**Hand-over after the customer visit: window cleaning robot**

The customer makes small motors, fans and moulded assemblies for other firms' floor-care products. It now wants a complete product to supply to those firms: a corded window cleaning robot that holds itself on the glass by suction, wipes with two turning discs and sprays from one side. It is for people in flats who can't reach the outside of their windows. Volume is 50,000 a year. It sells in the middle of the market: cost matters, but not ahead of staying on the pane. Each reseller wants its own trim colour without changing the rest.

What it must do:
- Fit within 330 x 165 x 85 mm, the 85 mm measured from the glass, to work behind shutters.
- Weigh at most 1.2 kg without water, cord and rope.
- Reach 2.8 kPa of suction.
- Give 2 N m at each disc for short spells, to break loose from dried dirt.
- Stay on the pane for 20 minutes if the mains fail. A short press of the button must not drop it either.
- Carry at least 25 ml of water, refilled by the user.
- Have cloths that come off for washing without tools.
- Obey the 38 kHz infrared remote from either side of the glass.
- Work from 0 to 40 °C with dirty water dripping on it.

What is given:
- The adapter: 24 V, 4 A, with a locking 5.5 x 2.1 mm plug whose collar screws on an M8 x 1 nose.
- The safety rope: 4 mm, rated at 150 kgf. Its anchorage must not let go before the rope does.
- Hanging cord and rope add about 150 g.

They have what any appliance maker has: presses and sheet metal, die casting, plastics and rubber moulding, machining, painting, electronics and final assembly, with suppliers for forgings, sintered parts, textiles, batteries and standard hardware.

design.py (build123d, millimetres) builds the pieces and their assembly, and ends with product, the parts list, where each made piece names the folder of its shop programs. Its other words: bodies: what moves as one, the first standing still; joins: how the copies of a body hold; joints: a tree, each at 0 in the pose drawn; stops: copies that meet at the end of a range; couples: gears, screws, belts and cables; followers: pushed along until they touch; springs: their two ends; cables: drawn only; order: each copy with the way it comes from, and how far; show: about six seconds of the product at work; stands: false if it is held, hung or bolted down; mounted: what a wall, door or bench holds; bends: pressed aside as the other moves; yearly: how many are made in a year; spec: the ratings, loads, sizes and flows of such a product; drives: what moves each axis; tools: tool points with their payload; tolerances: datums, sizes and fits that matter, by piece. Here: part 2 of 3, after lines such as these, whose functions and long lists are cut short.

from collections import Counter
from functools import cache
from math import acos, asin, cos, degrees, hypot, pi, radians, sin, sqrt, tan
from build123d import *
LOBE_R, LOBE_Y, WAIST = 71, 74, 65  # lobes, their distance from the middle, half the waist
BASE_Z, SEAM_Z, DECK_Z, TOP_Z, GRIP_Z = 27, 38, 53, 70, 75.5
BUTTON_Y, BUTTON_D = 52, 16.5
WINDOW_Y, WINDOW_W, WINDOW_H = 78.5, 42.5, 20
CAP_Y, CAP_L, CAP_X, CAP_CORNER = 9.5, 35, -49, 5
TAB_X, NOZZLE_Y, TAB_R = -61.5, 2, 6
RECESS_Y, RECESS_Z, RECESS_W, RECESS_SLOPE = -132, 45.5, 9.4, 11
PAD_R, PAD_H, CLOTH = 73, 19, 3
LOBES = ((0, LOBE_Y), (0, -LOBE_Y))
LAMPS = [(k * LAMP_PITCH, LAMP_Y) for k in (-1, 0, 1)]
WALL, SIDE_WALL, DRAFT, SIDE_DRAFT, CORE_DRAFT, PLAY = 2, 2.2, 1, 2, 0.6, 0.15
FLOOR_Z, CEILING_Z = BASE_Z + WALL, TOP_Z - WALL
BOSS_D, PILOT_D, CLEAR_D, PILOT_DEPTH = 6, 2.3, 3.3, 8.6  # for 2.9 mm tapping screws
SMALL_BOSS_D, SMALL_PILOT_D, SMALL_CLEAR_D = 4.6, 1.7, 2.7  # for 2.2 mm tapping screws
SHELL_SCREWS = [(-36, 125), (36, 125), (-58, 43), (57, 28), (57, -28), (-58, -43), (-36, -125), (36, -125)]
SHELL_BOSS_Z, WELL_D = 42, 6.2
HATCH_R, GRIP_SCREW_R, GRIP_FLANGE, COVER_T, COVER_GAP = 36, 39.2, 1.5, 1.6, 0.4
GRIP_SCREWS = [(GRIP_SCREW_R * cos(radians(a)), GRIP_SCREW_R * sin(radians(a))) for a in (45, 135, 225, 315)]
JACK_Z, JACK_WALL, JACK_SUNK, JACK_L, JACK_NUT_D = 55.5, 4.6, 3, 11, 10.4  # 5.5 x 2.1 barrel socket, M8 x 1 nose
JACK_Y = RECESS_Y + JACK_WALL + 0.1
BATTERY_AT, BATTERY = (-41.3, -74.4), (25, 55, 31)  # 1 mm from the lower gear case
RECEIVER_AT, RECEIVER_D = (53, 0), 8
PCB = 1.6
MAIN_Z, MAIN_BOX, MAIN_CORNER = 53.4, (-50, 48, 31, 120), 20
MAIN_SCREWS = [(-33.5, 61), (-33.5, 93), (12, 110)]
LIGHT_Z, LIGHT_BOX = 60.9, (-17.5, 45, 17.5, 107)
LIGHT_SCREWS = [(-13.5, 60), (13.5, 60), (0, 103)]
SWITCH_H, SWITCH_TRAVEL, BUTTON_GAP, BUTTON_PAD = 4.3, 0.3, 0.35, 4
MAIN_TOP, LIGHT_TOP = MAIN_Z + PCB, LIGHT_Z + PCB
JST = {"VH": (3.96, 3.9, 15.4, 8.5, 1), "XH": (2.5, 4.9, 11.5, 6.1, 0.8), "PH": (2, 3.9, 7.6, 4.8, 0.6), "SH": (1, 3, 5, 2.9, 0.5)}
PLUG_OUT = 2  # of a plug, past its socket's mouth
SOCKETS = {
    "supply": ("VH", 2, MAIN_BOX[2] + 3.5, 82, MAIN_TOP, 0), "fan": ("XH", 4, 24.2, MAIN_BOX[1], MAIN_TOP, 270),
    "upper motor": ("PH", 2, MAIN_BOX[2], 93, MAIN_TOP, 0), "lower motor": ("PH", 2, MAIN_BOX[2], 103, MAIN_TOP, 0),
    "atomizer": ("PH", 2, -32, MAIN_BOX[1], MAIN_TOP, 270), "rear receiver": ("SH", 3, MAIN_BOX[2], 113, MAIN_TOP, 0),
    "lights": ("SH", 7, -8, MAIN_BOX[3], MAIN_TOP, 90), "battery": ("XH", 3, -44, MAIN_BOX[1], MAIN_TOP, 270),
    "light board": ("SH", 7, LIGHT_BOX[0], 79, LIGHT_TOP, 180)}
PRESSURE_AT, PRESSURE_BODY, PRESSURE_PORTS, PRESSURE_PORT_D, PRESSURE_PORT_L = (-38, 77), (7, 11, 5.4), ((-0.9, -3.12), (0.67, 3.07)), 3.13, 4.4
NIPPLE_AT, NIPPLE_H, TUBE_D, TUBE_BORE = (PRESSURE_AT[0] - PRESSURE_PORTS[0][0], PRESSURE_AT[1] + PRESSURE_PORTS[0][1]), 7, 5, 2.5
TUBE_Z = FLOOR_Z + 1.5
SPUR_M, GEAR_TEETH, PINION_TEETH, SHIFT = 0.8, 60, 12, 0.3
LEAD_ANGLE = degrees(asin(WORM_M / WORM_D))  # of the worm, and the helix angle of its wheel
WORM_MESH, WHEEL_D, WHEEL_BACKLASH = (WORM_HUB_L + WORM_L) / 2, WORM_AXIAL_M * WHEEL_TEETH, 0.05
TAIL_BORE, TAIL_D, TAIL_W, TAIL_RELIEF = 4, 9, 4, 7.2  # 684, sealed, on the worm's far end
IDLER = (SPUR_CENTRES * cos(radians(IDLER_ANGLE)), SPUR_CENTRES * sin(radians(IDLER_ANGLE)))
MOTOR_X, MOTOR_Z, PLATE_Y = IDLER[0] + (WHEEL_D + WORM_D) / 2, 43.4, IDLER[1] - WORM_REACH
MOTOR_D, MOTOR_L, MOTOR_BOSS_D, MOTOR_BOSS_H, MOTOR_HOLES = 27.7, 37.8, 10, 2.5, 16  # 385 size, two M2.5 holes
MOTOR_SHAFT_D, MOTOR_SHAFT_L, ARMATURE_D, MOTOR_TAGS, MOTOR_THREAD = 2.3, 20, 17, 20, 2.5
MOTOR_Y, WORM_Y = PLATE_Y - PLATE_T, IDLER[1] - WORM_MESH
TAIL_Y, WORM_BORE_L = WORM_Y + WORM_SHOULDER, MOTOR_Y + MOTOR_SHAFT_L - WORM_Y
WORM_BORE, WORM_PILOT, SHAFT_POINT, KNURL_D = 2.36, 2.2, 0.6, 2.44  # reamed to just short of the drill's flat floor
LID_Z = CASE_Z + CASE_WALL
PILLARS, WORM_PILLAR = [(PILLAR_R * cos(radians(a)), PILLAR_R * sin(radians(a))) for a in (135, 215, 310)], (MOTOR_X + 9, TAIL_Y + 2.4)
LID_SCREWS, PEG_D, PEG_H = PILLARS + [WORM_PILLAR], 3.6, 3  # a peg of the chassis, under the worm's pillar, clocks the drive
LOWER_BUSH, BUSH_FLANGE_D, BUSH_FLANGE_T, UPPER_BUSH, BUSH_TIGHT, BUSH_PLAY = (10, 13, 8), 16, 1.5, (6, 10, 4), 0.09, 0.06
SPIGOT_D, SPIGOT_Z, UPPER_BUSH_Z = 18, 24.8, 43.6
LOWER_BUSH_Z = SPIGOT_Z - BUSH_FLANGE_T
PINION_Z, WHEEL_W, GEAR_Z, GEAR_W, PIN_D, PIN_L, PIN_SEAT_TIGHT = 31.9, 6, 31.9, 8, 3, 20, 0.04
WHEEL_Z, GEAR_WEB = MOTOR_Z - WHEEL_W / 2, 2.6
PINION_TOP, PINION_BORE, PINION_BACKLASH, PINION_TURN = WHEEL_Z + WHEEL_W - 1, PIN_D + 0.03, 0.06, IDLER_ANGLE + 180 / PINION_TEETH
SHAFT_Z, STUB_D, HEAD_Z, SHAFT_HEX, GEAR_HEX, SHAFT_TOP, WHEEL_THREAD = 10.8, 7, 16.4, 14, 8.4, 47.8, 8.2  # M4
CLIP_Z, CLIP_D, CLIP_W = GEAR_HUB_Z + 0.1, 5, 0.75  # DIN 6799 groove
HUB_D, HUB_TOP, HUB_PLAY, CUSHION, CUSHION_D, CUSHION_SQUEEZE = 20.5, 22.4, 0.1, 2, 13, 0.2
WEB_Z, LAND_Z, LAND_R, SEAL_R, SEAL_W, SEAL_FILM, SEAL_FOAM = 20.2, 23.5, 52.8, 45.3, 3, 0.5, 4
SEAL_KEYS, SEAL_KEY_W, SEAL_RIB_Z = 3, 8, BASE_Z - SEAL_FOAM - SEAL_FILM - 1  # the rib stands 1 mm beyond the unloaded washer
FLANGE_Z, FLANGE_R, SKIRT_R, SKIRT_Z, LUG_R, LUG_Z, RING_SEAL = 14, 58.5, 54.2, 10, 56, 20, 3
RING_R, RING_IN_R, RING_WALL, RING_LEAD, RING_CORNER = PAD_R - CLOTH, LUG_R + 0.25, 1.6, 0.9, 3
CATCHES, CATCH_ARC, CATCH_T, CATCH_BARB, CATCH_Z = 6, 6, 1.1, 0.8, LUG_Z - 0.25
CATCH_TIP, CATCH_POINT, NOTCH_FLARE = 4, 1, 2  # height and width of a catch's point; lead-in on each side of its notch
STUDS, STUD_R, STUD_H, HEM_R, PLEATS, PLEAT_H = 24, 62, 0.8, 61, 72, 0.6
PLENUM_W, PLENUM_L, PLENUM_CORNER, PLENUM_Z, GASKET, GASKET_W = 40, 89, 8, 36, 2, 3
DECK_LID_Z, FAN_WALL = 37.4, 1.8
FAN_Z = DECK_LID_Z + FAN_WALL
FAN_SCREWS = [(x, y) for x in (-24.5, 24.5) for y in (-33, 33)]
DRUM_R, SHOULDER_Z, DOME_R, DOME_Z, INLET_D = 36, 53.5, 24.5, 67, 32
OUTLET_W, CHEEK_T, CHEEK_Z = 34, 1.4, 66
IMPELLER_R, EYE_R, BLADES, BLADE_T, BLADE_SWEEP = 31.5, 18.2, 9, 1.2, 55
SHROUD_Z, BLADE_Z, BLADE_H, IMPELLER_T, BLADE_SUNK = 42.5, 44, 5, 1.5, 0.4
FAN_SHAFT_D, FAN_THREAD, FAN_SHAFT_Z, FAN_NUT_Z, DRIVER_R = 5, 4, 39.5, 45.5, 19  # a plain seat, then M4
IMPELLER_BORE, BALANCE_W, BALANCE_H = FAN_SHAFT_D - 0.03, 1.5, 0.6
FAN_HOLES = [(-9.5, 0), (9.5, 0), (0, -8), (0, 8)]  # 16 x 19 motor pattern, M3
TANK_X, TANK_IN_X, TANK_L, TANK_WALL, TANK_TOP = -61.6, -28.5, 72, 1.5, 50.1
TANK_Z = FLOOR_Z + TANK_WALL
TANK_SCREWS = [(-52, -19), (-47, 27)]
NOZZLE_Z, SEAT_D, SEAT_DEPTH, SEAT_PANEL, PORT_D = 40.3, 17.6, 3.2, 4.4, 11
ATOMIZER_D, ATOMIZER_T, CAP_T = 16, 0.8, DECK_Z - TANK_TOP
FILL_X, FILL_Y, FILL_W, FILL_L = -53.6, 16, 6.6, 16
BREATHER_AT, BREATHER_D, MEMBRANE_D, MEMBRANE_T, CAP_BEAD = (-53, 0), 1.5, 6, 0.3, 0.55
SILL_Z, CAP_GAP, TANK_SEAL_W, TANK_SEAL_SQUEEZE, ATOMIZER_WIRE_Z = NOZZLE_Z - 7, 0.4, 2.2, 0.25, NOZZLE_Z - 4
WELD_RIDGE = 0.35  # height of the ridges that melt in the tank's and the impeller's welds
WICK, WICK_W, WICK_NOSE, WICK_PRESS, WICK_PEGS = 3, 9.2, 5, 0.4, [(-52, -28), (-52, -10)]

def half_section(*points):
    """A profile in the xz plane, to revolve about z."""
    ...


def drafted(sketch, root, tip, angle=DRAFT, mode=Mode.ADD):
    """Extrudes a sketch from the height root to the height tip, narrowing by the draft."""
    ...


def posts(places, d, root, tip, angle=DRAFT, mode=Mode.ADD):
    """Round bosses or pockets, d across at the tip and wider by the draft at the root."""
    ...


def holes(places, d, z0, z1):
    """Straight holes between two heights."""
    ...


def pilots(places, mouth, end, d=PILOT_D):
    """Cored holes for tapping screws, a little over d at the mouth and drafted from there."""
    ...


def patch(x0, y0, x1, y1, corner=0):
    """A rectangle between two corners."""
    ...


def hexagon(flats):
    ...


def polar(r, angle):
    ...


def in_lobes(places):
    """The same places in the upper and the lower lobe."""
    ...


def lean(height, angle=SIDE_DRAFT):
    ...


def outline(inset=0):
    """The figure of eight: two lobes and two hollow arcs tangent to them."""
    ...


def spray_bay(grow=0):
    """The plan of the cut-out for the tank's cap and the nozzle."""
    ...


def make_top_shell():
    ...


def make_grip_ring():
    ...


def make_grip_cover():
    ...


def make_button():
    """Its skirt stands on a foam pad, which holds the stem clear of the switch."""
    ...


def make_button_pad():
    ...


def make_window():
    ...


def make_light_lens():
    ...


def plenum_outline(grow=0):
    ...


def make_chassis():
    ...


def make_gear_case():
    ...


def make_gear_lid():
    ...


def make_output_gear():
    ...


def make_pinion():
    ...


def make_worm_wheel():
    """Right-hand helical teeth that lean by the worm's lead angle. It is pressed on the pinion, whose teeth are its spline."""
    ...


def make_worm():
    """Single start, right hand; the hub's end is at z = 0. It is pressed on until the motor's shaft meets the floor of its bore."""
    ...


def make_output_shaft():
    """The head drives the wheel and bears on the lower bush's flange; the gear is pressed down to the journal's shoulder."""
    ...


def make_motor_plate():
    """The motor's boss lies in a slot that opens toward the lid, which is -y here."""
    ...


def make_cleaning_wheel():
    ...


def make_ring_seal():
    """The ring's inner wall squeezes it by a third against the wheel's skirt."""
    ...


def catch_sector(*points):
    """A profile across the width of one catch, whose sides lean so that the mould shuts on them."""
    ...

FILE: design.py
@cache
def make_cleaning_ring():
    face, top, r = CLOTH, PAD_H - CLOTH, RING_IN_R
    # An arm on the inner wall; its barb is ramped both ways, so that a hand pulls the ring off.
    barb_z, tip_z = CATCH_Z + 1.1, CATCH_Z + CATCH_TIP
    with BuildPart() as catch:
        add(catch_sector((r, FLANGE_Z - RING_LEAD), (r + CATCH_T + 0.15, FLANGE_Z - RING_LEAD), (r + CATCH_T, tip_z), (r + 0.5, tip_z),
                         (r - CATCH_BARB, barb_z), (r - CATCH_BARB, CATCH_Z + CATCH_BARB - 0.08), (r - 0.08, CATCH_Z)))
        with BuildSketch(Plane.YZ.offset(r)):  # its point
            Polygon((-4, face), (4, face), (4, CATCH_Z - 0.5), (CATCH_POINT / 2, tip_z), (-CATCH_POINT / 2, tip_z), (-4, CATCH_Z - 0.5), align=None)
        extrude(amount=4, both=True, mode=Mode.INTERSECT)
    with BuildPart() as ring:
        with BuildSketch(Plane.XZ) as profile:
            Polygon((r + 0.15, face), (RING_R - 0.2, face), (RING_R, top), (RING_R - RING_WALL, top), (RING_R - RING_WALL - 0.3, face + WALL),
                    (r + RING_WALL + 0.15, face + WALL), (r + RING_WALL, FLANGE_Z), (r + RING_LEAD, FLANGE_Z), (r, FLANGE_Z - RING_LEAD), align=None)
            fillet(profile.vertices().group_by(Axis.Y)[0].sort_by(Axis.X)[-1], RING_CORNER)
            fillet(profile.vertices().filter_by(lambda v: abs(v.Y - face - WALL) < 0.01).sort_by(Axis.X)[-1], 1.2)
        revolve()
        with PolarLocations(0, CATCHES):
            add(catch.part)
        posts([polar(STUD_R, 360 / STUDS * k) for k in range(STUDS)], 0.8, face, face - STUD_H, 30)  # they keep the cloth from spinning
    return ring.part


def gathered(r, z=0):
    """A circle with the pleats that the elastic hem gathers the cloth into."""
    step = 360 / PLEATS
    arcs = [Edge.make_three_point_arc(polar(r, k * step), polar(r + PLEAT_H, (k + 0.5) * step), polar(r, (k + 1) * step)) for k in range(PLEATS)]
    return Pos(0, 0, z) * Face(Wire(arcs))


def pad_shape(grow=0, top=PAD_H - CLOTH):
    """The cloth's inside; grown by its thickness, its outside."""
    r = RING_CORNER + grow
    rows = [(RING_R - RING_CORNER + r * sin(radians(a)), CLOTH + RING_CORNER - r * cos(radians(a))) for a in (0, 30, 60, 90)]
    return Solid.make_loft([gathered(*row).outer_wire() for row in (*rows, (RING_R + grow, top))], ruled=True)


@cache
def make_cloth():
    with BuildPart() as cloth:
        add(pad_shape(CLOTH))
        add(pad_shape(top=PAD_H), mode=Mode.SUBTRACT)
    return cloth.part


@cache
def make_cloth_hem():
    with BuildPart() as hem:
        with BuildSketch():
            add(gathered(PAD_R))
            Circle(HEM_R, mode=Mode.SUBTRACT)
        extrude(amount=CLOTH)
    return hem.part


def flat_ring(outer, inner, thickness):
    with BuildPart() as ring:
        with BuildSketch():
            Circle(outer / 2)
            Circle(inner / 2, mode=Mode.SUBTRACT)
        extrude(amount=thickness)
    return ring.part


@cache
def make_seal_foam():
    """Soft foam, 10 kPa when squeezed by a quarter as it is here: 9 N on the washer, and 0.04 N m of drag."""
    return flat_ring(2 * (SEAL_R + SEAL_W), 2 * SEAL_R, SEAL_FOAM)


@cache
def make_seal_washer():
    with BuildPart() as washer:
        with BuildSketch():
            Circle(SEAL_R + SEAL_W + 0.7)
            Circle(SEAL_R, mode=Mode.SUBTRACT)
            with PolarLocations(SEAL_R, SEAL_KEYS):
                RectangleRounded(6, SEAL_KEY_W, 1)
        extrude(amount=SEAL_FILM)
    return washer.part


@cache
def make_hub_cushion():
    return flat_ring(CUSHION_D, STUB_D - 0.2, CUSHION)


# ================================================================ fan
@cache
def make_plenum_gasket():
    with BuildPart() as gasket:
        extrude(plenum_outline(GASKET_W - WALL + 0.1) - plenum_outline(-WALL), GASKET)
    return gasket.part


def fan_ears():
    with BuildSketch() as sketch:
        for x, y in FAN_SCREWS:
            SlotCenterPoint((0.9 * x, 0.9 * y), (x, y), BOSS_D + 1)
    return sketch.sketch


@cache
def make_plenum_lid():
    with BuildPart() as lid:
        with BuildSketch(Plane.XY.offset(DECK_LID_Z)):
            Circle(DRUM_R + 0.3)
            add([plenum_outline(GASKET_W - WALL), fan_ears()])
        extrude(amount=FAN_WALL)
        drafted(plenum_outline(-WALL - 0.25), DECK_LID_Z, DECK_LID_Z - 2.6)  # spigot in the plenum's wall
        drafted(plenum_outline(-WALL - 1.45), DECK_LID_Z - 2.6, DECK_LID_Z, mode=Mode.SUBTRACT)
        posts([(0, 0)], 2 * (DRUM_R - FAN_WALL - 0.2), FAN_Z, FAN_Z + 1.5)  # spigot in the fan's housing
        posts([(0, 0)], 2 * (DRUM_R - FAN_WALL - 1.4), FAN_Z + 1.5, FAN_Z, mode=Mode.SUBTRACT)
        posts([(0, 0)], INLET_D + 2.6, FAN_Z, SHROUD_Z - 0.5)
        posts([(0, 0)], INLET_D, DECK_LID_Z, SHROUD_Z - 0.5, mode=Mode.SUBTRACT)
        posts([(0, 0)], INLET_D + 0.1, DECK_LID_Z, DECK_LID_Z + 1, 22, Mode.SUBTRACT)
        holes(FAN_SCREWS, CLEAR_D, DECK_LID_Z, FAN_Z)
    return lid.part


def fan_skin(inset=0):
    """Drum, shoulder and motor dome; with an inset, the room inside them."""
    drum, dome, shoulder, top = DRUM_R - inset, DOME_R - inset, SHOULDER_Z - inset, DOME_Z + FAN_WALL - inset
    return half_section((0, FAN_Z), (drum, FAN_Z), (drum - lean(shoulder - FAN_Z), shoulder), (dome, shoulder), (dome - lean(top - shoulder, 4), top), (0, top))


@cache
def make_fan_housing():
    """Two outlets between cheeks face the neck's slots; toward the boards and the battery the dome is shut.
    The motor's lead, with its plug on, leaves by the outlet on the dry side."""
    top, half = DOME_Z + FAN_WALL, OUTLET_W / 2
    with BuildSketch() as outlet:
        Circle(DRUM_R - 3.2)
        add(patch(DOME_R - 10.5, -half, DRUM_R, half), mode=Mode.INTERSECT)
        fillet(outlet.vertices(), 2)
    with BuildPart() as housing:
        revolve(fan_skin())
        extrude(Pos(0, 0, FAN_Z) * fan_ears(), FAN_WALL)
        for y in (-half - 1.4, half + 1.4):
            drafted(patch(6.5 - DRUM_R, y - CHEEK_T / 2 - 0.15, DRUM_R - 6.5, y + CHEEK_T / 2 + 0.15), SHOULDER_Z - 0.5, CHEEK_Z)
        revolve(fan_skin(FAN_WALL), mode=Mode.SUBTRACT)
        for angle in (0, 180):
            drafted(Rot(Z=angle) * outlet.sketch, top, SHOULDER_Z - FAN_WALL, mode=Mode.SUBTRACT)
        holes([(0, 0)], 8, DOME_Z, top)
        holes(FAN_HOLES, CLEAR_D, DOME_Z, top)
        holes(FAN_SCREWS, CLEAR_D, FAN_Z, FAN_Z + FAN_WALL)
    return housing.part


def blades(thickness):
    """Backward-curved blades for an impeller that turns anticlockwise."""
    inner, outer = EYE_R - 2.5, IMPELLER_R - 1.4
    arc = Edge.make_three_point_arc(polar(inner, 0), polar((inner + outer) / 2, -0.6 * BLADE_SWEEP), polar(outer, -BLADE_SWEEP))
    with BuildSketch() as sketch:
        with PolarLocations(0, BLADES):
            SlotArc(arc, thickness)
    return sketch.sketch


@cache
def make_impeller():
    """It is pressed on the motor's shaft and clamped by a lock nut. Motor and impeller are then balanced as one, to G6.3,
    by nicks in the rim on its back and in the shroud's collar."""
    back, top, rim = BLADE_Z + BLADE_H, BLADE_Z + BLADE_H + IMPELLER_T, IMPELLER_R - BALANCE_W
    with BuildPart() as impeller:
        revolve(half_section((0, FAN_NUT_Z), (4.4, FAN_NUT_Z), (4.6, back - 1), (6, back), (IMPELLER_R, back), (IMPELLER_R, top + BALANCE_H),
                             (rim, top + BALANCE_H), (rim - 0.3, top), (0, top)))
        drafted(blades(BLADE_T + 0.1), back, BLADE_Z - BLADE_SUNK, CORE_DRAFT)
        holes([(0, 0)], IMPELLER_BORE, FAN_NUT_Z, top)
        posts([(0, 0)], IMPELLER_BORE, top, top - 0.4, 45, Mode.SUBTRACT)
    return impeller.part


def impeller_before_welding():
    """Each blade ends in a ridge, which melts and fills the floor of its groove."""
    edge = BLADE_Z - BLADE_SUNK + WELD_RIDGE / 3
    with BuildPart() as impeller:
        add(make_impeller())
        holes([(0, 0)], 2 * IMPELLER_R, edge - WELD_RIDGE, edge)
        drafted(blades(2 * WELD_RIDGE), edge, edge - WELD_RIDGE, 37)
    return impeller.part


@cache
def make_impeller_shroud():
    eye_z = FAN_Z + 1
    with BuildPart() as shroud:
        revolve(half_section((EYE_R, eye_z), (EYE_R + 1.3, eye_z), (EYE_R + 1.4, SHROUD_Z), (IMPELLER_R, SHROUD_Z), (IMPELLER_R, BLADE_Z),
                             (EYE_R + 0.7, BLADE_Z), (EYE_R + 0.1, BLADE_Z - 0.6)))
        extrude(Pos(0, 0, BLADE_Z) * blades(BLADE_T + 0.1), -BLADE_SUNK, mode=Mode.SUBTRACT)
    return shroud.part


# ================================================================ spray
def tank_outline(inset=0):
    """The tank wraps round the fan."""
    with BuildSketch() as sketch:
        add(patch(TANK_X + inset, -TANK_L / 2 + inset, TANK_IN_X - inset, TANK_L / 2 - inset, 4.5 - inset))
        Circle(DRUM_R + 1 + inset, mode=Mode.SUBTRACT)
    return sketch.sketch


def fill_hole(grow=0):
    with BuildSketch() as sketch:
        with Locations((FILL_X, FILL_Y)):
            SlotOverall(FILL_L + 2 * grow, FILL_W + 2 * grow, 90)
    return sketch.sketch


def atomizer_seat():
    """The seat of the atomizer's ring and the port behind it, drawn out along x."""
    floor = TANK_X + SEAT_DEPTH
    with BuildPart() as seat:
        with BuildSketch(Plane.XY.offset(NOZZLE_Z)):
            with Locations((0, NOZZLE_Y)):
                Polygon((TANK_X - 1, 0), (TANK_X - 1, SEAT_D / 2), (floor, SEAT_D / 2), (floor, PORT_D / 2), (TANK_X + SEAT_PANEL + 1, PORT_D / 2), (TANK_X + SEAT_PANEL + 1, 0), align=None)
        revolve(axis=Axis((0, NOZZLE_Y, NOZZLE_Z), (1, 0, 0)))
    return seat.part


@cache
def tank_room():
    with BuildPart() as room:
        drafted(tank_outline(TANK_WALL), TANK_Z, TANK_TOP - TANK_WALL, CORE_DRAFT)
        drafted(patch(TANK_X - 2, NOZZLE_Y - 10.5, TANK_X + SEAT_PANEL, NOZZLE_Y + 10.5, 1.5), TANK_TOP, TANK_Z - 1, CORE_DRAFT, Mode.SUBTRACT)
        x, y = TANK_SCREWS[0]
        drafted(patch(x - 3, y - 0.7, x + 3, y + 0.7), TANK_TOP, NOZZLE_Z + WICK / 2 - 0.4, mode=Mode.SUBTRACT)  # presses the wick on its boss
    return room.part


@cache
def make_tank():
    with BuildPart() as tank:
        add(tank_block())
        add(tank_room(), mode=Mode.SUBTRACT)
        add(atomizer_seat(), mode=Mode.SUBTRACT)
        with BuildSketch(Plane.XY.offset(TANK_TOP)):
            add(fill_hole())
            with Locations(BREATHER_AT):  # a membrane under it lets air in and no water out
                Circle(BREATHER_D / 2)
        extrude(amount=-TANK_WALL, mode=Mode.SUBTRACT)
    return tank.part


@cache
def make_tank_base():
    with BuildPart() as base:
        extrude(Pos(0, 0, FLOOR_Z) * tank_outline(), TANK_WALL)
        with BuildSketch(Plane.XY.offset(TANK_Z)):  # tongue that locates the weld
            add(tank_outline(TANK_WALL + 0.1))
            add(tank_outline(TANK_WALL + 1.2), mode=Mode.SUBTRACT)
            add(patch(TANK_X, NOZZLE_Y - 10.5, TANK_X + SEAT_PANEL, NOZZLE_Y + 10.5), mode=Mode.SUBTRACT)
        extrude(amount=1.2)
        posts(TANK_SCREWS, BOSS_D, TANK_Z, NOZZLE_Z - WICK / 2)
        posts(WICK_PEGS, 2.8, TANK_Z, NOZZLE_Z + WICK / 2 + 0.5, CORE_DRAFT)
        posts(WICK_PEGS, 1, NOZZLE_Z + WICK / 2 + 0.5, NOZZLE_Z + WICK / 2 + 2.5, 24)
        pilots(TANK_SCREWS, FLOOR_Z, FLOOR_Z + PILOT_DEPTH)
    return base.part


def tank_base_before_welding():
    """An energy director runs round the land under the tank's wall; it melts and spreads over that land."""
    land, middle = TANK_Z - WELD_RIDGE / 4, TANK_WALL / 2
    with BuildPart() as ridge:
        drafted(tank_outline(middle - WELD_RIDGE), land, land + WELD_RIDGE, 37)
        drafted(tank_outline(middle + WELD_RIDGE - lean(WELD_RIDGE, 37)), land + WELD_RIDGE, land, 37, Mode.SUBTRACT)
    with BuildPart() as base:
        add(make_tank_base())
        extrude(Pos(0, 0, land) * (tank_outline(-1) - tank_outline(TANK_WALL)), TANK_Z - land, mode=Mode.SUBTRACT)
        add(ridge.part)
    return base.part


@cache
def make_wick():
    x, half, nose, end = WICK_PEGS[0][0], WICK_W / 2, TANK_X + (SEAT_DEPTH + ATOMIZER_T) / 2 - WICK_PRESS, 3 - TANK_L / 2
    y0, y1 = NOZZLE_Y - WICK_NOSE / 2, NOZZLE_Y + WICK_NOSE / 2
    with BuildPart() as wick:
        with BuildSketch() as plan:
            Polygon((nose, y0), (x - half, y0), (x - half, end), (x + half, end), (x + half, y1), (nose, y1), align=None)
            fillet(plan.vertices(), 1)
        extrude(amount=WICK)
        holes(WICK_PEGS, 3, 0, WICK)
    return wick.part


@cache
def make_tank_cap():
    with BuildPart() as cap:
        with BuildSketch(Plane.XY.offset(TANK_TOP)):
            add(patch(-WAIST - 10, CAP_Y - CAP_L / 2, CAP_X, CAP_Y + CAP_L / 2, CAP_CORNER))
            add(outline(0.8), mode=Mode.INTERSECT)
            with Locations((TAB_X, NOZZLE_Y)):
                Circle(TAB_R)
        extrude(amount=CAP_T)
        drafted(fill_hole(0.3), TANK_TOP, TANK_TOP - TANK_WALL - 0.1, 2)  # plug, with a bead under the tank's top
        drafted(fill_hole(CAP_BEAD), TANK_TOP - TANK_WALL - 0.1, TANK_TOP - 3.5, 25)
        drafted(fill_hole(-1.6), TANK_TOP - 3.5, TANK_TOP, 3, Mode.SUBTRACT)
        with BuildSketch(Plane.XY.offset(TANK_TOP)):  # air groove from the outside to the tank's breather
            x, y = BREATHER_AT
            add(patch(TANK_X - 1.5, y - 0.7, x + 0.7, y + 0.7))
        extrude(amount=0.5, mode=Mode.SUBTRACT)
    return cap.part


def tank_block():
    """The tank's outside, without its holes."""
    with BuildPart() as block:
        drafted(tank_outline(), TANK_Z, TANK_TOP, CORE_DRAFT)
    return block.part


@cache
def make_tank_seal():
    """A frame over the tank's edge, all round cap and nozzle. Deck and side walls squeeze it, so spills and drips stay outside."""
    foot, top, skin = SILL_Z - TANK_SEAL_W, DECK_Z - WALL + TANK_SEAL_SQUEEZE, outline(SIDE_WALL - TANK_SEAL_SQUEEZE)
    with BuildPart() as seal:
        drafted(skin, SEAM_Z, top, SIDE_DRAFT)
        drafted(skin, SEAM_Z, foot, SIDE_DRAFT)
        extrude(Pos(0, 0, foot) * spray_bay(TANK_SEAL_W), top - foot, mode=Mode.INTERSECT)
        extrude(Pos(0, 0, SILL_Z) * spray_bay(), top - SILL_Z, mode=Mode.SUBTRACT)
        add(tank_block(), mode=Mode.SUBTRACT)
        with Locations((TANK_X, CAP_Y + CAP_L / 2, ATOMIZER_WIRE_Z)):  # the atomizer's wires fill this groove
            Box(1.2, 10, 1.4, mode=Mode.SUBTRACT)
    return seal.part


@cache
def make_atomizer_ring():
    """Its axis is z; the face that looks out is at z = 0."""
    r, lip = SEAT_D / 2 + 0.15, (SEAT_DEPTH - ATOMIZER_T) / 2
    with BuildPart() as ring:
        revolve(half_section((PORT_D / 2 + 0.5, 0), (r, 0), (r, SEAT_DEPTH - 0.4), (r - 0.4, SEAT_DEPTH), (ATOMIZER_D / 2 - 0.9, SEAT_DEPTH), (ATOMIZER_D / 2 - 0.9, lip + ATOMIZER_T),
                             (ATOMIZER_D / 2, lip + ATOMIZER_T), (ATOMIZER_D / 2, lip), (PORT_D / 2 - 0.5, lip)))
    return ring.part


# ================================================================ boards and battery pad
def main_board_corners():
    x0, y0, x1, y1 = MAIN_BOX
    return [(x0, y0), (x1, y0), (x1, y1), (x0 + MAIN_CORNER, y1), (x0, y1 - MAIN_CORNER)]


def light_board_corners():
    x0, y0, x1, y1 = LIGHT_BOX
    return [(x0, y0), (x1, y0), (x1, y1), (x0, y1)]


@cache
def make_main_board():
    with BuildPart() as board:
        with BuildSketch():
            Polygon(*main_board_corners(), align=None)
        extrude(amount=PCB)
        holes(MAIN_SCREWS, 3.2, 0, PCB)
        _, _, x, y, *_ = SOCKETS["supply"]
        holes([(x - JST["VH"][2] + 2, y + s * JST["VH"][0] / 2) for s in (-1, 1)], 1.7, 0, PCB)  # for the VH socket's pins
    return board.part


@cache
def make_light_board():
    with BuildPart() as board:
        with BuildSketch():
            Polygon(*light_board_corners(), align=None)
        extrude(amount=PCB)
        holes(LIGHT_SCREWS, SMALL_CLEAR_D, 0, PCB)
    return board.part


@cache
def make_battery_pad():
    with BuildPart() as pad:
        with BuildSketch():
            RectangleRounded(BATTERY[0] - 5, BATTERY[1] - 12, 2)
        extrude(amount=3)
    return pad.part


# ================================================================ bought parts
def cross_recess(top, width, depth):
    with Locations((0, 0, top)):
        for turn in (0, 90):
            Box(width, width / 4, 2 * depth, rotation=(0, 0, turn), mode=Mode.SUBTRACT)


@cache
def make_tapping_screw(d=2.9, length=9.5):
    head, high = 0.95 * d, 0.83 * d
    with BuildPart() as screw:
        revolve(half_section((0, -length), (0.1 * d, -length), (d / 2, 0.8 * d - length), (d / 2, 0), (head, 0), (head, 0.58 * high), (0.62 * d, high), (0, high)))
        cross_recess(high, d, high / 2)
    return screw.part


@cache
def make_pan_screw(d, length):
    head, high = {2.5: (2.5, 2.1), 3: (2.8, 2.4), 4: (4, 3.1)}[d]
    with BuildPart() as screw:
        revolve(half_section((0, -length), (0.38 * d, -length), (d / 2, 0.12 * d - length), (d / 2, 0), (head, 0), (head, 0.45 * high), (0.6 * head, high), (0, high)))
        cross_recess(high, d, high / 2)
    return screw.part


@cache
def make_bearing_inner(bore=TAIL_BORE, outside=TAIL_D, width=TAIL_W):
    return flat_ring(round(bore + 0.32 * (outside - bore), 1), bore, width)


@cache
def make_bearing_outer(bore=TAIL_BORE, outside=TAIL_D, width=TAIL_W):
    with BuildPart() as ring:
        add(flat_ring(outside, round(bore + 0.32 * (outside - bore), 1) + 0.4, width))
        chamfer(ring.edges().filter_by(GeomType.CIRCLE).group_by(SortBy.RADIUS)[-1], 0.3)
    return ring.part


@cache
def make_lower_bush():
    (bore, outside, length), flange = LOWER_BUSH, BUSH_FLANGE_D / 2
    with BuildPart() as bush:
        revolve(half_section((bore / 2 + 0.3, 0), (flange, 0), (flange, BUSH_FLANGE_T), (outside / 2, BUSH_FLANGE_T), (outside / 2, length - 0.3), (outside / 2 - 0.3, length),
                             (bore / 2, length), (bore / 2, 0.3)))
    return bush.part


@cache
def make_upper_bush():
    bore, outside, length = UPPER_BUSH
    with BuildPart() as bush:
        add(flat_ring(outside, bore, length))
        chamfer(bush.edges().filter_by(GeomType.CIRCLE), 0.3)
    return bush.part


@cache
def make_gear_pin():
    with BuildPart() as pin:
        Cylinder(PIN_D / 2, PIN_L, align=(Align.CENTER, Align.CENTER, Align.MIN))
        chamfer(pin.edges().filter_by(GeomType.CIRCLE), 0.3)
    return pin.part


@cache
def make_e_clip():
    with BuildPart() as clip:
        with BuildSketch():
            Circle(5.5)
            Circle(CLIP_D / 2, mode=Mode.SUBTRACT)
            Polygon((0, -2.05), (7, -2.4), (7, 2.4), (0, 2.05), align=None, mode=Mode.SUBTRACT)
        extrude(amount=0.7)
    return clip.part


@cache
def make_wheel_washer():
    return flat_ring(12, 4.3, 1)


@cache
def make_o_ring():
    with BuildPart() as ring:
        Torus(SPIGOT_D / 2 + 0.75, 0.75)
    return ring.part


@cache
def make_drive_motor():
    """The can; its face is at z = 0 and the shaft points up. The rear boss is open, so that a press can bear on the shaft's end."""
    r, boss, rear = MOTOR_D / 2, MOTOR_BOSS_D / 2, -MOTOR_L - MOTOR_BOSS_H
    with BuildPart() as motor:
        revolve(half_section((0, rear), (boss, rear), (boss, -MOTOR_L), (r - 0.5, -MOTOR_L), (r, 0.5 - MOTOR_L), (r, -0.8), (r - 0.8, 0), (boss, 0), (boss, MOTOR_BOSS_H), (0, MOTOR_BOSS_H)))
        with Locations((-MOTOR_TAGS / 2, 0, -MOTOR_L - 1.5), (MOTOR_TAGS / 2, 0, -MOTOR_L - 1.5)):
            Box(0.5, 2, 3)
        holes([(0, 0)], MOTOR_SHAFT_D + 0.06, rear, MOTOR_BOSS_H)
        holes([(0, 0)], ARMATURE_D + 0.8, -MOTOR_L + 3.8, -4.8)
        holes([(-MOTOR_HOLES / 2, 0), (MOTOR_HOLES / 2, 0)], MOTOR_THREAD, -4, 0)
    return motor.part


@cache
def make_drive_motor_rotor():
    with BuildPart() as shaft:
        with BuildSketch(Plane.XY.offset(-MOTOR_L - MOTOR_BOSS_H - 1)):
            Circle(MOTOR_SHAFT_D / 2)
        extrude(amount=MOTOR_L + MOTOR_BOSS_H + 1 + MOTOR_SHAFT_L - SHAFT_POINT - 0.4)
        posts([(0, 0)], MOTOR_SHAFT_D - 2 * lean(SHAFT_POINT + 0.4, 15), MOTOR_SHAFT_L - SHAFT_POINT - 0.4, MOTOR_SHAFT_L, 15)
        with BuildSketch(Plane.XY.offset(-MOTOR_L + 4)):
            Circle(ARMATURE_D / 2)
        extrude(amount=MOTOR_L - 9)
        with BuildSketch(Plane.XY.offset(MOTOR_SHAFT_L - 11)):  # the straight knurl is drawn at its tips
            Circle(KNURL_D / 2)
        extrude(amount=9)
    return shaft.part


@cache
def make_fan_stator():
    """Foot with the driver, and the wound core that reaches down into the bell."""
    with BuildPart() as stator:
        revolve(half_section((1.55, DOME_Z), (DRIVER_R, DOME_Z), (DRIVER_R, DOME_Z - 3.5), (6, DOME_Z - 3.5), (6, DOME_Z - 5), (11.5, DOME_Z - 5), (11.5, DOME_Z - 13.5), (1.55, DOME_Z - 13.5)))
        holes(FAN_HOLES, 3, DOME_Z - 3.5, DOME_Z)
    return stator.part


@cache
def make_fan_rotor():
    r, bell = FAN_SHAFT_D / 2, BLADE_Z + BLADE_H + IMPELLER_T
    with BuildPart() as rotor:
        revolve(half_section((0, FAN_SHAFT_Z), (FAN_THREAD / 2, FAN_SHAFT_Z), (FAN_THREAD / 2, FAN_NUT_Z + 1), (r - 0.3, FAN_NUT_Z + 1), (r, FAN_NUT_Z + 1.3),
                             (r, bell), (4.2, bell), (4.2, bell + 1), (13, bell + 1), (14, bell + 2), (14, DOME_Z - 4.5), (11.9, DOME_Z - 4.5),
                             (11.9, DOME_Z - 14), (2.5, DOME_Z - 14), (2.5, DOME_Z - 13.55), (1.5, DOME_Z - 13.55), (1.5, DOME_Z), (0, DOME_Z)))
    return rotor.part


@cache
def make_impeller_nut():
    with BuildPart() as nut:
        with BuildSketch():
            RegularPolygon(3.5, 6, major_radius=False)
        extrude(amount=3.8)
        posts([(0, 0)], 5.6, 3.8, 5, 20)
        holes([(0, 0)], FAN_THREAD, 0, 5)
    return nut.part


@cache
def make_atomizer():
    with BuildPart() as disc:
        Cylinder(ATOMIZER_D / 2, ATOMIZER_T, align=(Align.CENTER, Align.CENTER, Align.MIN))
        holes([(0, 0)], 7, 0, ATOMIZER_T - 0.2)
    return disc.part


@cache
def make_battery():
    with BuildPart() as pack:
        Box(*BATTERY, align=(Align.CENTER, Align.CENTER, Align.MIN))
        fillet(pack.edges().filter_by(Axis.Y), 2)
    return pack.part


@cache
def make_membrane():
    with BuildPart() as membrane:
        Cylinder(MEMBRANE_D / 2, MEMBRANE_T, align=(Align.CENTER, Align.CENTER, Align.MAX))
    return membrane.part


@cache
def make_dc_jack():
    """It goes in from inside, with its lead on; its shoulder is at z = 0. The plug's collar screws on its nose."""
    nose = JACK_WALL + 1.2
    with BuildPart() as jack:
        revolve(half_section((0, -JACK_L), (4.5, -JACK_L), (4.5, 0), (4, 0), (4, nose), (2.9, nose), (2.9, nose - 9), (1, nose - 9), (1, nose - 1), (0, nose - 1)))
        with BuildSketch():
            add(hexagon(11))
            Circle(4, mode=Mode.SUBTRACT)
        extrude(amount=-2)
    return jack.part


@cache
def make_jack_nut():
    with BuildPart() as nut:
        add(flat_ring(JACK_NUT_D, 8, 1.6))
        with Locations((0, 0, 1.6)):
            Box(JACK_NUT_D, 1, 1.2, mode=Mode.SUBTRACT)
    return nut.part


@cache
def make_rear_receiver():
    r = RECEIVER_D / 2
    with BuildPart() as receiver:
        revolve(half_section((0, BASE_Z), (r - 0.5, BASE_Z), (r, BASE_Z + 0.5), (r, FLOOR_Z + 3), (r + 1, FLOOR_Z + 3), (r + 1, FLOOR_Z + 5), (0, FLOOR_Z + 5)))
    return receiver.part


@cache
def make_switch():
    with BuildPart() as switch:
        Box(6, 6, 3.4, align=(Align.CENTER, Align.CENTER, Align.MIN))
        holes([(0, 0)], 3.6, 2 - SWITCH_TRAVEL, 3.4)
    return switch.part


@cache
def make_switch_plunger():
    with BuildPart() as plunger:
        with BuildSketch(Plane.XY.offset(2)):
            Circle(1.75)
        extrude(amount=SWITCH_H - 2)
    return plunger.part


def plug_body(family, pins, grip=0, play=0):
    """The part of a plug that goes in, with its key; it comes from +x, and the mouth is at x = 0."""
    pitch, over, depth, height, wall = JST[family]
    reach, width = 0.55 * depth, pitch * (pins - 1) + over - 2 * wall
    with BuildPart() as body:
        with BuildSketch(Plane.YZ):
            with Locations((0, height / 2)):
                Rectangle(width + grip, height - 2 * wall + grip)
            with Locations((0, height - wall / 2)):
                Rectangle(pitch, wall)
        extrude(amount=-reach - play)
    return body.part


@cache
def make_socket(family, pins):
    pitch, over, depth, height, _ = JST[family]
    with BuildPart() as socket:
        Box(depth, pitch * (pins - 1) + over, height, align=(Align.MAX, Align.CENTER, Align.MIN))
        add(plug_body(family, pins, play=0.2), mode=Mode.SUBTRACT)
    return socket.part


@cache
def make_plug(family, pins):
    pitch, over, _, height, wall = JST[family]
    with BuildPart() as plug:
        add(plug_body(family, pins, grip=0.04))
        with Locations((0, 0, wall)):
            Box(PLUG_OUT, pitch * (pins - 1) + over, height - wall, align=(Align.MIN, Align.CENTER, Align.MIN))
    return plug.part


@cache
def make_pressure_sensor():
    """The second port is open to the housing."""
    with BuildPart() as sensor:
        Box(*PRESSURE_BODY, align=(Align.CENTER, Align.CENTER, Align.MIN))
        with BuildSketch(Plane.XY.offset(PRESSURE_BODY[2])):
            with Locations(*PRESSURE_PORTS):
                Circle(PRESSURE_PORT_D / 2)
                Circle(0.45, mode=Mode.SUBTRACT)
        extrude(amount=PRESSURE_PORT_L)
    return sensor.part


@cache
def make_pressure_tube():
    """Straight, from the nipple in the floor up to the sensor's port."""
    return flat_ring(TUBE_D, TUBE_BORE, MAIN_Z - PRESSURE_BODY[2] - 0.5 - TUBE_Z)


# ================================================================ assembly
HEIGHT = LOBE_Y + PAD_R + PLEAT_H
UPRIGHT = Location((0, 0, HEIGHT), (90, 0, 0))
DOWN = Rot(X=180)


def at(x=0, y=0, z=0):
    return UPRIGHT * Pos(x, y, z)


def lobes(x=0, y=0, z=0):
    """The place in the upper lobe, then in the lower one."""
    return [at(x, y + lobe_y, z) for _, lobe_y in LOBES]


def mouths(family, pins):
    """The places of all sockets of one kind."""
    return [at(x, y, z) * Rot(Z=facing) for *kind, x, y, z, facing in SOCKETS.values() if kind == [family, pins]]


ALONG_MOTOR = Rot(X=-90)
INTO_TANK = Rot(Y=90)

if __name__ == "__main__":
    screw = make_tapping_screw()
    assembly = Compound(children=[
        at() * make_chassis(),  # Chassis-1

        at() * make_top_shell(),  # Top shell-1
        at() * make_grip_ring(),  # Grip ring-1
        at() * make_grip_cover(),  # Grip cover-1
        at(0, BUTTON_Y) * make_button(),  # Button-1
        at(0, BUTTON_Y, LIGHT_TOP) * make_button_pad(),  # Button pad-1
        at(0, WINDOW_Y) * make_window(),  # Window-1
        *[at(x, y) * make_light_lens() for x, y in LAMPS],  # Light lens
        *[at(x, y, SHELL_BOSS_Z - WALL) * DOWN * screw for x, y in SHELL_SCREWS],  # Shell screw
        *[at(x, y, TOP_Z + GRIP_FLANGE) * screw for x, y in GRIP_SCREWS],  # Grip screw
        *[place * make_gear_case() for place in lobes()],  # Gear case
        *[place * make_gear_lid() for place in lobes()],  # Gear lid
        *[place * make_output_shaft() for place in lobes()],  # Output shaft
        *[place * make_output_gear() for place in lobes()],  # Output gear
        *[place * Rot(Z=PINION_TURN) * make_pinion() for place in lobes(*IDLER)],  # Pinion
        *[place * make_worm_wheel() for place in lobes(*IDLER)],  # Worm wheel
        *[place * make_gear_pin() for place in lobes(*IDLER, FLOOR_Z)],  # Gear pin
        *[place * ALONG_MOTOR * make_worm() for place in lobes(MOTOR_X, WORM_Y, MOTOR_Z)],  # Worm
        *[place * ALONG_MOTOR * make_bearing_outer() for place in lobes(MOTOR_X, TAIL_Y, MOTOR_Z)],  # Worm bearing outer ring
        *[place * ALONG_MOTOR * make_bearing_inner() for place in lobes(MOTOR_X, TAIL_Y, MOTOR_Z)],  # Worm bearing inner ring
        *[place * ALONG_MOTOR * make_drive_motor() for place in lobes(MOTOR_X, MOTOR_Y, MOTOR_Z)],  # Drive motor
        *[place * ALONG_MOTOR * make_drive_motor_rotor() for place in lobes(MOTOR_X, MOTOR_Y, MOTOR_Z)],  # Drive motor rotor
        *[place * ALONG_MOTOR * make_motor_plate() for place in lobes(MOTOR_X, MOTOR_Y, MOTOR_Z)],  # Motor plate
        *[place * ALONG_MOTOR * Pos(s * MOTOR_HOLES / 2) * make_pan_screw(MOTOR_THREAD, 4) for place in lobes(MOTOR_X, PLATE_Y, MOTOR_Z) for s in (-1, 1)],  # Motor screw, thread lock
        *[place * make_lower_bush() for place in lobes(z=LOWER_BUSH_Z)],  # Lower bush
        *[place * make_upper_bush() for place in lobes(z=UPPER_BUSH_Z)],  # Upper bush
        *[at(x, y, LID_Z) * screw for x, y in in_lobes(LID_SCREWS)],  # Gear lid screw
        *[at(x, y, BASE_Z) * DOWN * screw for x, y in in_lobes(PILLARS)],  # Drive screw
        *[place * make_o_ring() for place in lobes(z=FLOOR_Z - 0.575)],  # Spigot O-ring
        *[place * make_e_clip() for place in lobes(z=CLIP_Z)],  # E-clip
        *[place * Pos(0, 0, z) * make_hub_cushion() for place in lobes() for z in (HEAD_Z - CUSHION, SHAFT_Z)],  # Hub cushion
        *[place * make_wheel_washer() for place in lobes(z=SHAFT_Z - 1)],  # Wheel washer
        *[place * DOWN * make_pan_screw(4, 8) for place in lobes(z=SHAFT_Z - 1)],  # Wheel screw, thread lock
        *[place * make_seal_foam() for place in lobes(z=LAND_Z + SEAL_FILM)],  # Seal foam
        *[place * make_seal_washer() for place in lobes(z=LAND_Z)],  # Seal washer
        *[place * make_cleaning_wheel() for place in lobes()],  # Cleaning wheel
        *[place * make_ring_seal() for place in lobes(z=FLANGE_Z - RING_SEAL)],  # Ring seal
        *[place * make_cleaning_ring() for place in lobes()],  # Cleaning ring
        *[place * make_cloth() for place in lobes()],  # Cloth
        *[place * make_cloth_hem() for place in lobes(z=PAD_H - CLOTH)],  # Cloth hem
        at(z=PLENUM_Z) * make_plenum_gasket(),  # Plenum gasket-1
        at() * make_plenum_lid(),  # Plenum lid-1
        at() * make_fan_housing(),  # Fan housing-1
        at() * make_fan_stator(),  # Fan motor stator-1
        at() * make_fan_rotor(),  # Fan motor rotor-1
        at() * make_impeller(),  # Impeller-1
        at() * make_impeller_shroud(),  # Impeller shroud-1
        at(z=FAN_NUT_Z) * DOWN * make_impeller_nut(),  # Impeller nut-1
        *[at(x, y, DOME_Z + FAN_WALL) * make_pan_screw(3, 5) for x, y in FAN_HOLES],  # Fan motor screw, thread lock
        *[at(x, y, FAN_Z + FAN_WALL) * screw for x, y in FAN_SCREWS],  # Fan screw
        at() * make_tank(),  # Tank-1
        at() * make_tank_base(),  # Tank base-1
        at() * make_tank_cap(),  # Tank cap-1
        at() * make_tank_seal(),  # Tank seal-1
        at(*BREATHER_AT, TANK_TOP - TANK_WALL) * make_membrane(),  # Vent membrane-1
        at(z=NOZZLE_Z - WICK / 2) * make_wick(),  # Wick-1
        at(TANK_X, NOZZLE_Y, NOZZLE_Z) * INTO_TANK * make_atomizer_ring(),  # Atomizer ring-1
        at(TANK_X + (SEAT_DEPTH - ATOMIZER_T) / 2, NOZZLE_Y, NOZZLE_Z) * INTO_TANK * make_atomizer(),  # Atomizer-1
        *[at(x, y, BASE_Z) * DOWN * screw for x, y in TANK_SCREWS],  # Tank screw
        at(z=MAIN_Z) * make_main_board(),  # Main board-1
        *[at(x, y, MAIN_TOP) * screw for x, y in MAIN_SCREWS],  # Main board screw
        at(z=LIGHT_Z) * make_light_board(),  # Light board-1
        *[at(x, y, LIGHT_Z) * DOWN * make_tapping_screw(2.2, 6.5) for x, y in LIGHT_SCREWS],  # Light board screw
        at(0, BUTTON_Y, LIGHT_TOP) * make_switch(),  # Switch-1
        at(0, BUTTON_Y, LIGHT_TOP) * make_switch_plunger(),  # Switch plunger-1
        *[place * make_socket("VH", 2) for place in mouths("VH", 2)],  # VH 2-way socket
        *[place * make_socket("XH", 4) for place in mouths("XH", 4)],  # XH 4-way socket
        *[place * make_socket("PH", 2) for place in mouths("PH", 2)],  # PH 2-way socket
        *[place * make_socket("XH", 3) for place in mouths("XH", 3)],  # XH 3-way socket
        *[place * make_socket("SH", 3) for place in mouths("SH", 3)],  # SH 3-way socket
        *[place * make_socket("SH", 7) for place in mouths("SH", 7)],  # SH 7-way socket
        *[place * make_plug("VH", 2) for place in mouths("VH", 2)],  # VH 2-way plug
        *[place * make_plug("XH", 4) for place in mouths("XH", 4)],  # XH 4-way plug
        *[place * make_plug("PH", 2) for place in mouths("PH", 2)],  # PH 2-way plug
        *[place * make_plug("XH", 3) for place in mouths("XH", 3)],  # XH 3-way plug
        *[place * make_plug("SH", 3) for place in mouths("SH", 3)],  # SH 3-way plug
        *[place * make_plug("SH", 7) for place in mouths("SH", 7)],  # SH 7-way plug
        at(*PRESSURE_AT, MAIN_Z) * Rot(Y=180) * make_pressure_sensor(),  # Pressure sensor-1
        at(*NIPPLE_AT, TUBE_Z) * make_pressure_tube(),  # Pressure tube-1
        at(*BATTERY_AT, FLOOR_Z) * make_battery(),  # Battery-1
        at(*BATTERY_AT, FLOOR_Z + BATTERY[2]) * make_battery_pad(),  # Battery pad-1
        at(*RECEIVER_AT) * make_rear_receiver(),  # Rear receiver-1
        at(0, JACK_Y, JACK_Z) * Rot(X=90) * make_dc_jack(),  # DC jack-1
        at(0, RECESS_Y + JACK_SUNK, JACK_Z) * Rot(X=90) * make_jack_nut(),  # Jack nut-1
    ])


# ================================================================ product
def point(x, y, z):
    """A place in the robot's frame, as it stands."""
    return [round(x, 3), round(-z, 3), round(y + HEIGHT, 3)]


def way(x, y, z):
    return [round(x, 4), round(-z, 4), round(y, 4)]


OUT, IN = way(0, 0, 1), way(0, 0, -1)


def copies(name, first, last=None):
    return [f"{name}-{k}" for k in range(first, (last or first) + 1)]


def of_lobe(name, n, each=1):
    """The copies of a piece in lobe n: 1 is the upper, 2 the lower."""
    return copies(name, each * (n - 1) + 1, each * n)


def put(names, side=None, travel=40, **more):
    return {"put": names if isinstance(names, list) else [names], **({"from": side, "travel": travel} if side else {}), **more}


def made(folder, material, finish, **more):
    return {"folder": folder, "material": material, "finish": finish, **more}


def bought(name, finish, material, grams, **more):
    return {"bought": name, "finish": finish, "material": material, "grams": grams, **more}


def tapped(d, pitch, places, z0, z1):
    return [{"male": False, "d": d, "pitch": pitch, "from": [x, y, z0], "to": [x, y, z1]} for x, y in places]


def journal(d, z):
    return {"at": [d / 2, 0, z], "size": "js5", "ra": 0.4}


def plug_in(name):
    return put(plugs[name], way(*polar(1, SOCKETS[name][-1]), 0), 10)


def drive_steps(n):
    """One geared drive, built aside. Each press bears on the part that it pushes; the lid slides on by hand."""
    return [
        {"group": f"motor {n}", "steps": [
            put([f"Drive motor-{n}", f"Drive motor rotor-{n}"]), put(f"Motor plate-{n}", way(0, 1, 0), 25),
            put(of_lobe(MOTOR_SCREW, n, 2), way(0, 1, 0), 25), put(f"Worm-{n}", way(0, 1, 0), 25),
            put([f"Worm bearing outer ring-{n}", f"Worm bearing inner ring-{n}"], way(0, 1, 0), 10)]},
        {"group": f"gear lid {n}", "steps": [put(f"Gear lid-{n}"), put(f"Upper bush-{n}", IN, 15)]},
        {"group": f"idler {n}", "steps": [put(f"Pinion-{n}"), put(f"Worm wheel-{n}", OUT, 10)]},
        {"group": f"drive {n}", "steps": [
            put(f"Gear case-{n}"), put(f"Lower bush-{n}", IN, 15), put(f"Gear pin-{n}", OUT, 25), put(f"Output shaft-{n}", IN, 30),
            put(f"Output gear-{n}", OUT, 25), put(f"E-clip-{n}", path=[way(-9, 0, 0), way(0, 0, 12)]), put(f"@motor {n}", OUT, 25),
            # The wheel's helical teeth screw themselves into the worm.
            put(f"@idler {n}", path=[way(0, 0, WHEEL_W / 2), way(0, 0, 22)], lead=round(pi * WHEEL_D / tan(radians(LEAD_ANGLE))),
                at=point(IDLER[0], IDLER[1] + LOBES[n - 1][1], WHEEL_Z), grease=GREASE),
            put(f"@gear lid {n}", OUT, 20), put(of_lobe("Gear lid screw", n, 4), OUT, 15), put(f"Spigot O-ring-{n}", IN, 25)]},
        put(f"@drive {n}", OUT, 45), put(of_lobe("Drive screw", n, 3), IN, 20)]


def disc_steps(n):
    return [
        put(f"Seal foam-{n}", IN, 20), put(f"Seal washer-{n}", IN, 20), put(f"Hub cushion-{2 * n - 1}", IN, 20),
        {"group": f"wheel {n}", "steps": [put(f"Cleaning wheel-{n}"), put(f"Ring seal-{n}", IN, 10)]}, put(f"@wheel {n}", IN, 20),
        put(f"Hub cushion-{2 * n}", IN, 15), put(f"Wheel washer-{n}", IN, 15), put(f"{WHEEL_SCREW}-{n}", IN, 20),
        {"group": f"cloth {n}", "steps": [put(f"Cloth-{n}"), put(f"Cloth hem-{n}", OUT, 10)]},
        {"group": f"pad {n}", "steps": [put(f"Cleaning ring-{n}"), put(f"@cloth {n}", in_place="opened")]}, put(f"@pad {n}", IN, 20)]


WHITE, GREY, DARK, BLACK, NATURAL = "#ececec plastic", "#8e9096 plastic", "#3c3c3e plastic", "#1c1c1e plastic", "#e9e4d4 plastic"
DRIVE_MOTOR = "RS-385 brushed DC motor 24 V 9 W 7000 rpm, with knurled shaft and suppression capacitors"
GREASE = "2 g of PAO grease with PTFE, NLGI 2, on worm, wheel, pin and spur teeth"
FAN_MOTOR = ("2205 brushless outrunner fan motor 24 V 48 W 24000 rpm, 1900 KV winding, with a speed-governing driver that runs from 11 V up and draws 2 A at most; "
             "for damp air: stainless rotor, coated windings")
SWITCH = "tactile switch 6 x 6 x 4.3, 50 mA"
TAPPING = {"bought": "TAPPING 2.9x9.5"}
# Machine screws that turn or shake carry a dry nylon patch.
MOTOR_SCREW, FAN_MOTOR_SCREW, WHEEL_SCREW = (f"{name} screw, thread lock" for name in ("Motor", "Fan motor", "Wheel"))
LOBE_NAMES = {1: "upper", 2: "lower"}
SPUR_RATIO = GEAR_TEETH / PINION_TEETH
# Discs: 12 mN m at 7000 rpm and 0.53 A (69% efficient) through 250:1, of which the greased worm (50%), the gears and the bushes pass 45%.
# Wiping takes 1.28 N m: 33 N of suction at a radius of 62 mm with a friction of 0.6, and the seal. The bridges limit the peak.
DISC_TORQUE, DISC_PEAK, DISC_SPEED = 1.35, 2, 168
BUTTON_TRAVEL = BUTTON_GAP + SWITCH_TRAVEL

# The copy of socket and of plug that each lead has.
sockets, plugs, of_kind = {}, {}, Counter()
for name, (family, pins, *_) in SOCKETS.items():
    of_kind[family, pins] += 1
    sockets[name], plugs[name] = (f"{family} {pins}-way {half}-{of_kind[family, pins]}" for half in ("socket", "plug"))
on_main = [name for name in SOCKETS if name != "light board"]

pieces = {
    "Chassis": made("chassis", "PC-ABS", GREY),
    "Top shell": made("top_shell", "PC-ABS", WHITE),
    "Grip ring": made("grip_ring", "ABS", DARK),
    "Grip cover": made("grip_cover", "ABS", WHITE),
    "Button": made("button", "ABS", WHITE),
    "Button pad": made("button_pad", "foam", "black foam"),
    "Window": made("window", "PC", "#111113 plastic"),
    "Light lens": made("light_lens", "PC", "#6ee84e plastic"),
    "Gear case": made("gear_case", "PA6-GF30", BLACK),
    "Gear lid": made("gear_lid", "PA6-GF30", BLACK),
    "Output shaft": made("output_shaft", "stainless steel 304", "stainless steel", threads=tapped(4, 0.7, [(0, 0)], SHAFT_Z, SHAFT_Z + WHEEL_THREAD)),
    "Output gear": made("output_gear", "acetal (POM)", "white plastic"),
    "Worm wheel": made("worm_wheel", "acetal (POM)", "white plastic"),
    "Pinion": made("pinion", "brass C360", "brass"),
    "Worm": made("worm", "free-cutting steel 11SMnPb30", "blackened steel"),
    "Motor plate": made("motor_plate", "galvanised steel DX51D", "zinc steel"),
    "Cleaning wheel": made("cleaning_wheel", "ABS", DARK),
    "Cleaning ring": made("cleaning_ring", "PP", BLACK),
    "Cloth": made("cloth", "fabric", "#d4d4d8 fabric"),
    "Cloth hem": made("cloth_hem", "fabric", "#d4d4d8 fabric"),
    "Ring seal": made("ring_seal", "foam", "black foam"),
    "Seal foam": made("seal_foam", "foam", "black foam"),
    "Seal washer": made("seal_washer", "PTFE", "white plastic", flexible=True),
    "Hub cushion": made("hub_cushion", "rubber EPDM", "black rubber"),
    "Plenum gasket": made("plenum_gasket", "foam", "black foam"),
    "Plenum lid": made("plenum_lid", "ABS", GREY),
    "Fan housing": made("fan_housing", "PA6-GF30", BLACK),
    "Impeller": made("impeller", "PBT-GF30", NATURAL, set=True),
    "Impeller shroud": made("impeller_shroud", "PBT-GF30", NATURAL),
    "Tank": made("tank", "ABS", "#9a928e plastic"),
    "Tank base": made("tank_base", "ABS", "#9a928e plastic", set=True),
    "Tank cap": made("tank_cap", "silicone", "#111113 rubber"),
    "Tank seal": made("tank_seal", "silicone", "#8a8482 rubber"),
    "Wick": made("wick", "felt", "white felt"),
    "Atomizer ring": made("atomizer_ring", "silicone", "#8a8482 rubber"),
    "Battery pad": made("battery_pad", "foam", "black foam"),
    "Main board": made("main_board", "FR4", "green plastic"),
    "Light board": made("light_board", "FR4", "green plastic"),
    "Drive motor": bought(DRIVE_MOTOR, "zinc steel", "steel", 48, threads=tapped(MOTOR_THREAD, 0.45, [(-MOTOR_HOLES / 2, 0), (MOTOR_HOLES / 2, 0)], 0, -4)),
    "Drive motor rotor": bought(DRIVE_MOTOR, "steel", "steel", 22),
    "Fan motor stator": bought(FAN_MOTOR, "copper", "copper", 26, threads=tapped(3, 0.5, FAN_HOLES, DOME_Z, DOME_Z - 3.5)),
    "Fan motor rotor": bought(FAN_MOTOR, "stainless steel", "stainless steel", 14,
                              threads=[{"male": True, "d": FAN_THREAD, "pitch": 0.7, "from": [0, 0, FAN_NUT_Z + 1], "to": [0, 0, FAN_SHAFT_Z]}]),
    "Atomizer": bought("ultrasonic mesh atomizer disc 16 mm 110 kHz 2 W", "stainless steel", "stainless steel", 0.6),
    "Battery": bought("lithium-ion battery 4S 14.8 V 1 Ah with protection board and thermistor", "#2a5fb4 plastic", "plastic", 100),
    "Rear receiver": bought("infrared receiver module 38 kHz 3.3 V, 8 mm panel mount", BLACK, "plastic", 1),
    "Switch": bought(SWITCH, BLACK, "plastic", 0.25),
    "Switch plunger": bought(SWITCH, BLACK, "plastic", 0.03),
    "Pressure sensor": bought("XGZP6897D differential pressure sensor 10 kPa 3.3 V", BLACK, "plastic", 0.6),
    **{f"{family} {pins}-way {half}": bought(f"JST {family} {pins}-way {half}", NATURAL, "plastic", round(0.04 * pins * JST[family][0] ** 2, 2))
       for family, pins in of_kind for half in ("socket", "plug")},
    "Pressure tube": bought("silicone tube 2.5 x 5", "white rubber", "silicone", 0.3, tube=TUBE_D),
    "Wheel washer": bought("ISO7093 M4 large washer", "stainless steel", "stainless steel", 0.8),
    "Vent membrane": bought("self-adhesive ePTFE vent membrane 6 mm, oleophobic", "white plastic", "plastic", 0.01),
    "DC jack": bought("locking DC socket 5.5 x 2.1, 24 V 5 A, rear mounting", "nickel", "brass", 5, threads=[{"male": True, "d": 8, "pitch": 1, "from": [0, 0, 0], "to": [0, 0, JACK_WALL + 1.2]}]),
    "Jack nut": bought("slotted ring nut M8x1", "nickel", "brass", 0.4, threads=tapped(8, 1, [(0, 0)], 0, 1.6)),
    "Lower bush": bought("oiled sintered bronze flanged bush 10 x 13 x 8, ISO 2795", "bronze", "bronze", 3.6),
    "Upper bush": bought("oiled sintered bronze bush 6 x 10 x 4, ISO 2795", "bronze", "bronze", 1.3),
    "Worm bearing outer ring": {"bought": "BEARING 684"},
    "Worm bearing inner ring": {"bought": "BEARING 684"},
    "Impeller nut": {"bought": "ISO10511 M4"},
    "Gear pin": {"bought": "ISO2338 3x20"},
    "E-clip": {"bought": "DIN6799 5"},
    "Spigot O-ring": {"bought": "ORING 18x1.5"},
    MOTOR_SCREW: {"bought": "ISO7045 M2.5x4"},
    FAN_MOTOR_SCREW: {"bought": "ISO7045 M3x5"},
    WHEEL_SCREW: {"bought": "ISO7045 M4x8"},
    "Light board screw": {"bought": "TAPPING 2.2x6.5"},
    **{f"{name} screw": TAPPING for name in ("Shell", "Grip", "Gear lid", "Drive", "Fan", "Tank", "Main board")},
}

# The lower disc grips the pane and stands still; the housing swings about it. In the walk the discs take turns at this
moving = {}
for n, lobe in LOBE_NAMES.items():
    moving[f"{lobe} disc"] = [f"Cleaning wheel-{n}", f"Ring seal-{n}", f"Cleaning ring-{n}", f"Cloth-{n}", f"Cloth hem-{n}"]
    moving[f"{lobe} spindle"] = [f"{name}-{n}" for name in ("Output shaft", "Output gear", "E-clip", "Wheel washer", WHEEL_SCREW)] + of_lobe("Hub cushion", n, 2)
    moving[f"{lobe} worm wheel"] = [f"Worm wheel-{n}", f"Pinion-{n}"]
    moving[f"{lobe} worm"] = [f"Worm-{n}", f"Drive motor rotor-{n}", f"Worm bearing inner ring-{n}"]
moving["impeller"] = ["Fan motor rotor-1", "Impeller-1", "Impeller shroud-1", "Impeller nut-1"]
moving["button"], moving["plunger"] = ["Button-1"], ["Switch plunger-1"]
housing_counts = {
    **dict.fromkeys(("Chassis", "Top shell", "Grip ring", "Grip cover", "Button pad", "Window", "Plenum gasket", "Plenum lid", "Fan housing", "Fan motor stator", "Tank", "Tank base", "Tank cap",
                     "Tank seal", "Vent membrane", "Wick", "Atomizer ring", "Atomizer", "Main board", "Light board", "Switch", "Battery", "Battery pad", "Rear receiver", "Pressure sensor", "Pressure tube", "DC jack", "Jack nut"), 1),
    **dict.fromkeys(("Gear case", "Gear lid", "Gear pin", "Drive motor", "Motor plate", "Worm bearing outer ring", "Lower bush", "Upper bush", "Spigot O-ring", "Seal foam", "Seal washer", "Tank screw"), 2),
    **dict.fromkeys(("Light lens", "Main board screw", "Light board screw"), 3),
    **dict.fromkeys(("Grip screw", MOTOR_SCREW, FAN_MOTOR_SCREW, "Fan screw"), 4),
    "Drive screw": 6, "Shell screw": 8, "Gear lid screw": 8}
housing = [c for name, count in housing_counts.items() for c in copies(name, 1, count)] + [*sockets.values(), *plugs.values()]
bodies = {"lower disc": moving.pop("lower disc"), "housing": housing, **moving}

joins = [["Grip cover-1", "Grip ring-1", "snap"], ["Window-1", "Top shell-1", "glue"], *[[c, "Top shell-1", "glue"] for c in copies("Light lens", 1, 3)],
         ["Button pad-1", "Light board-1", "glue"], ["Impeller shroud-1", "Impeller-1", "weld"], ["Tank base-1", "Tank-1", "weld"],
         ["Tank cap-1", "Tank-1", "press"], ["Atomizer ring-1", "Tank-1", "press"], ["Rear receiver-1", "Chassis-1", "glue"],
         ["Switch-1", "Light board-1", "solder"], ["Battery pad-1", "Battery-1", "glue"], ["Pressure sensor-1", "Main board-1", "solder"],
         ["Impeller-1", "Fan motor rotor-1", "press"], ["Plenum gasket-1", "Plenum lid-1", "glue"], ["Vent membrane-1", "Tank-1", "glue"],
         ["Pressure tube-1", "Chassis-1", "press"], ["Pressure tube-1", "Pressure sensor-1", "press"],
         *[[sockets[name], "Main board-1" if name in on_main else "Light board-1", "solder"] for name in SOCKETS], *[[plugs[name], sockets[name], "press"] for name in SOCKETS]]
joints, couples = [], []
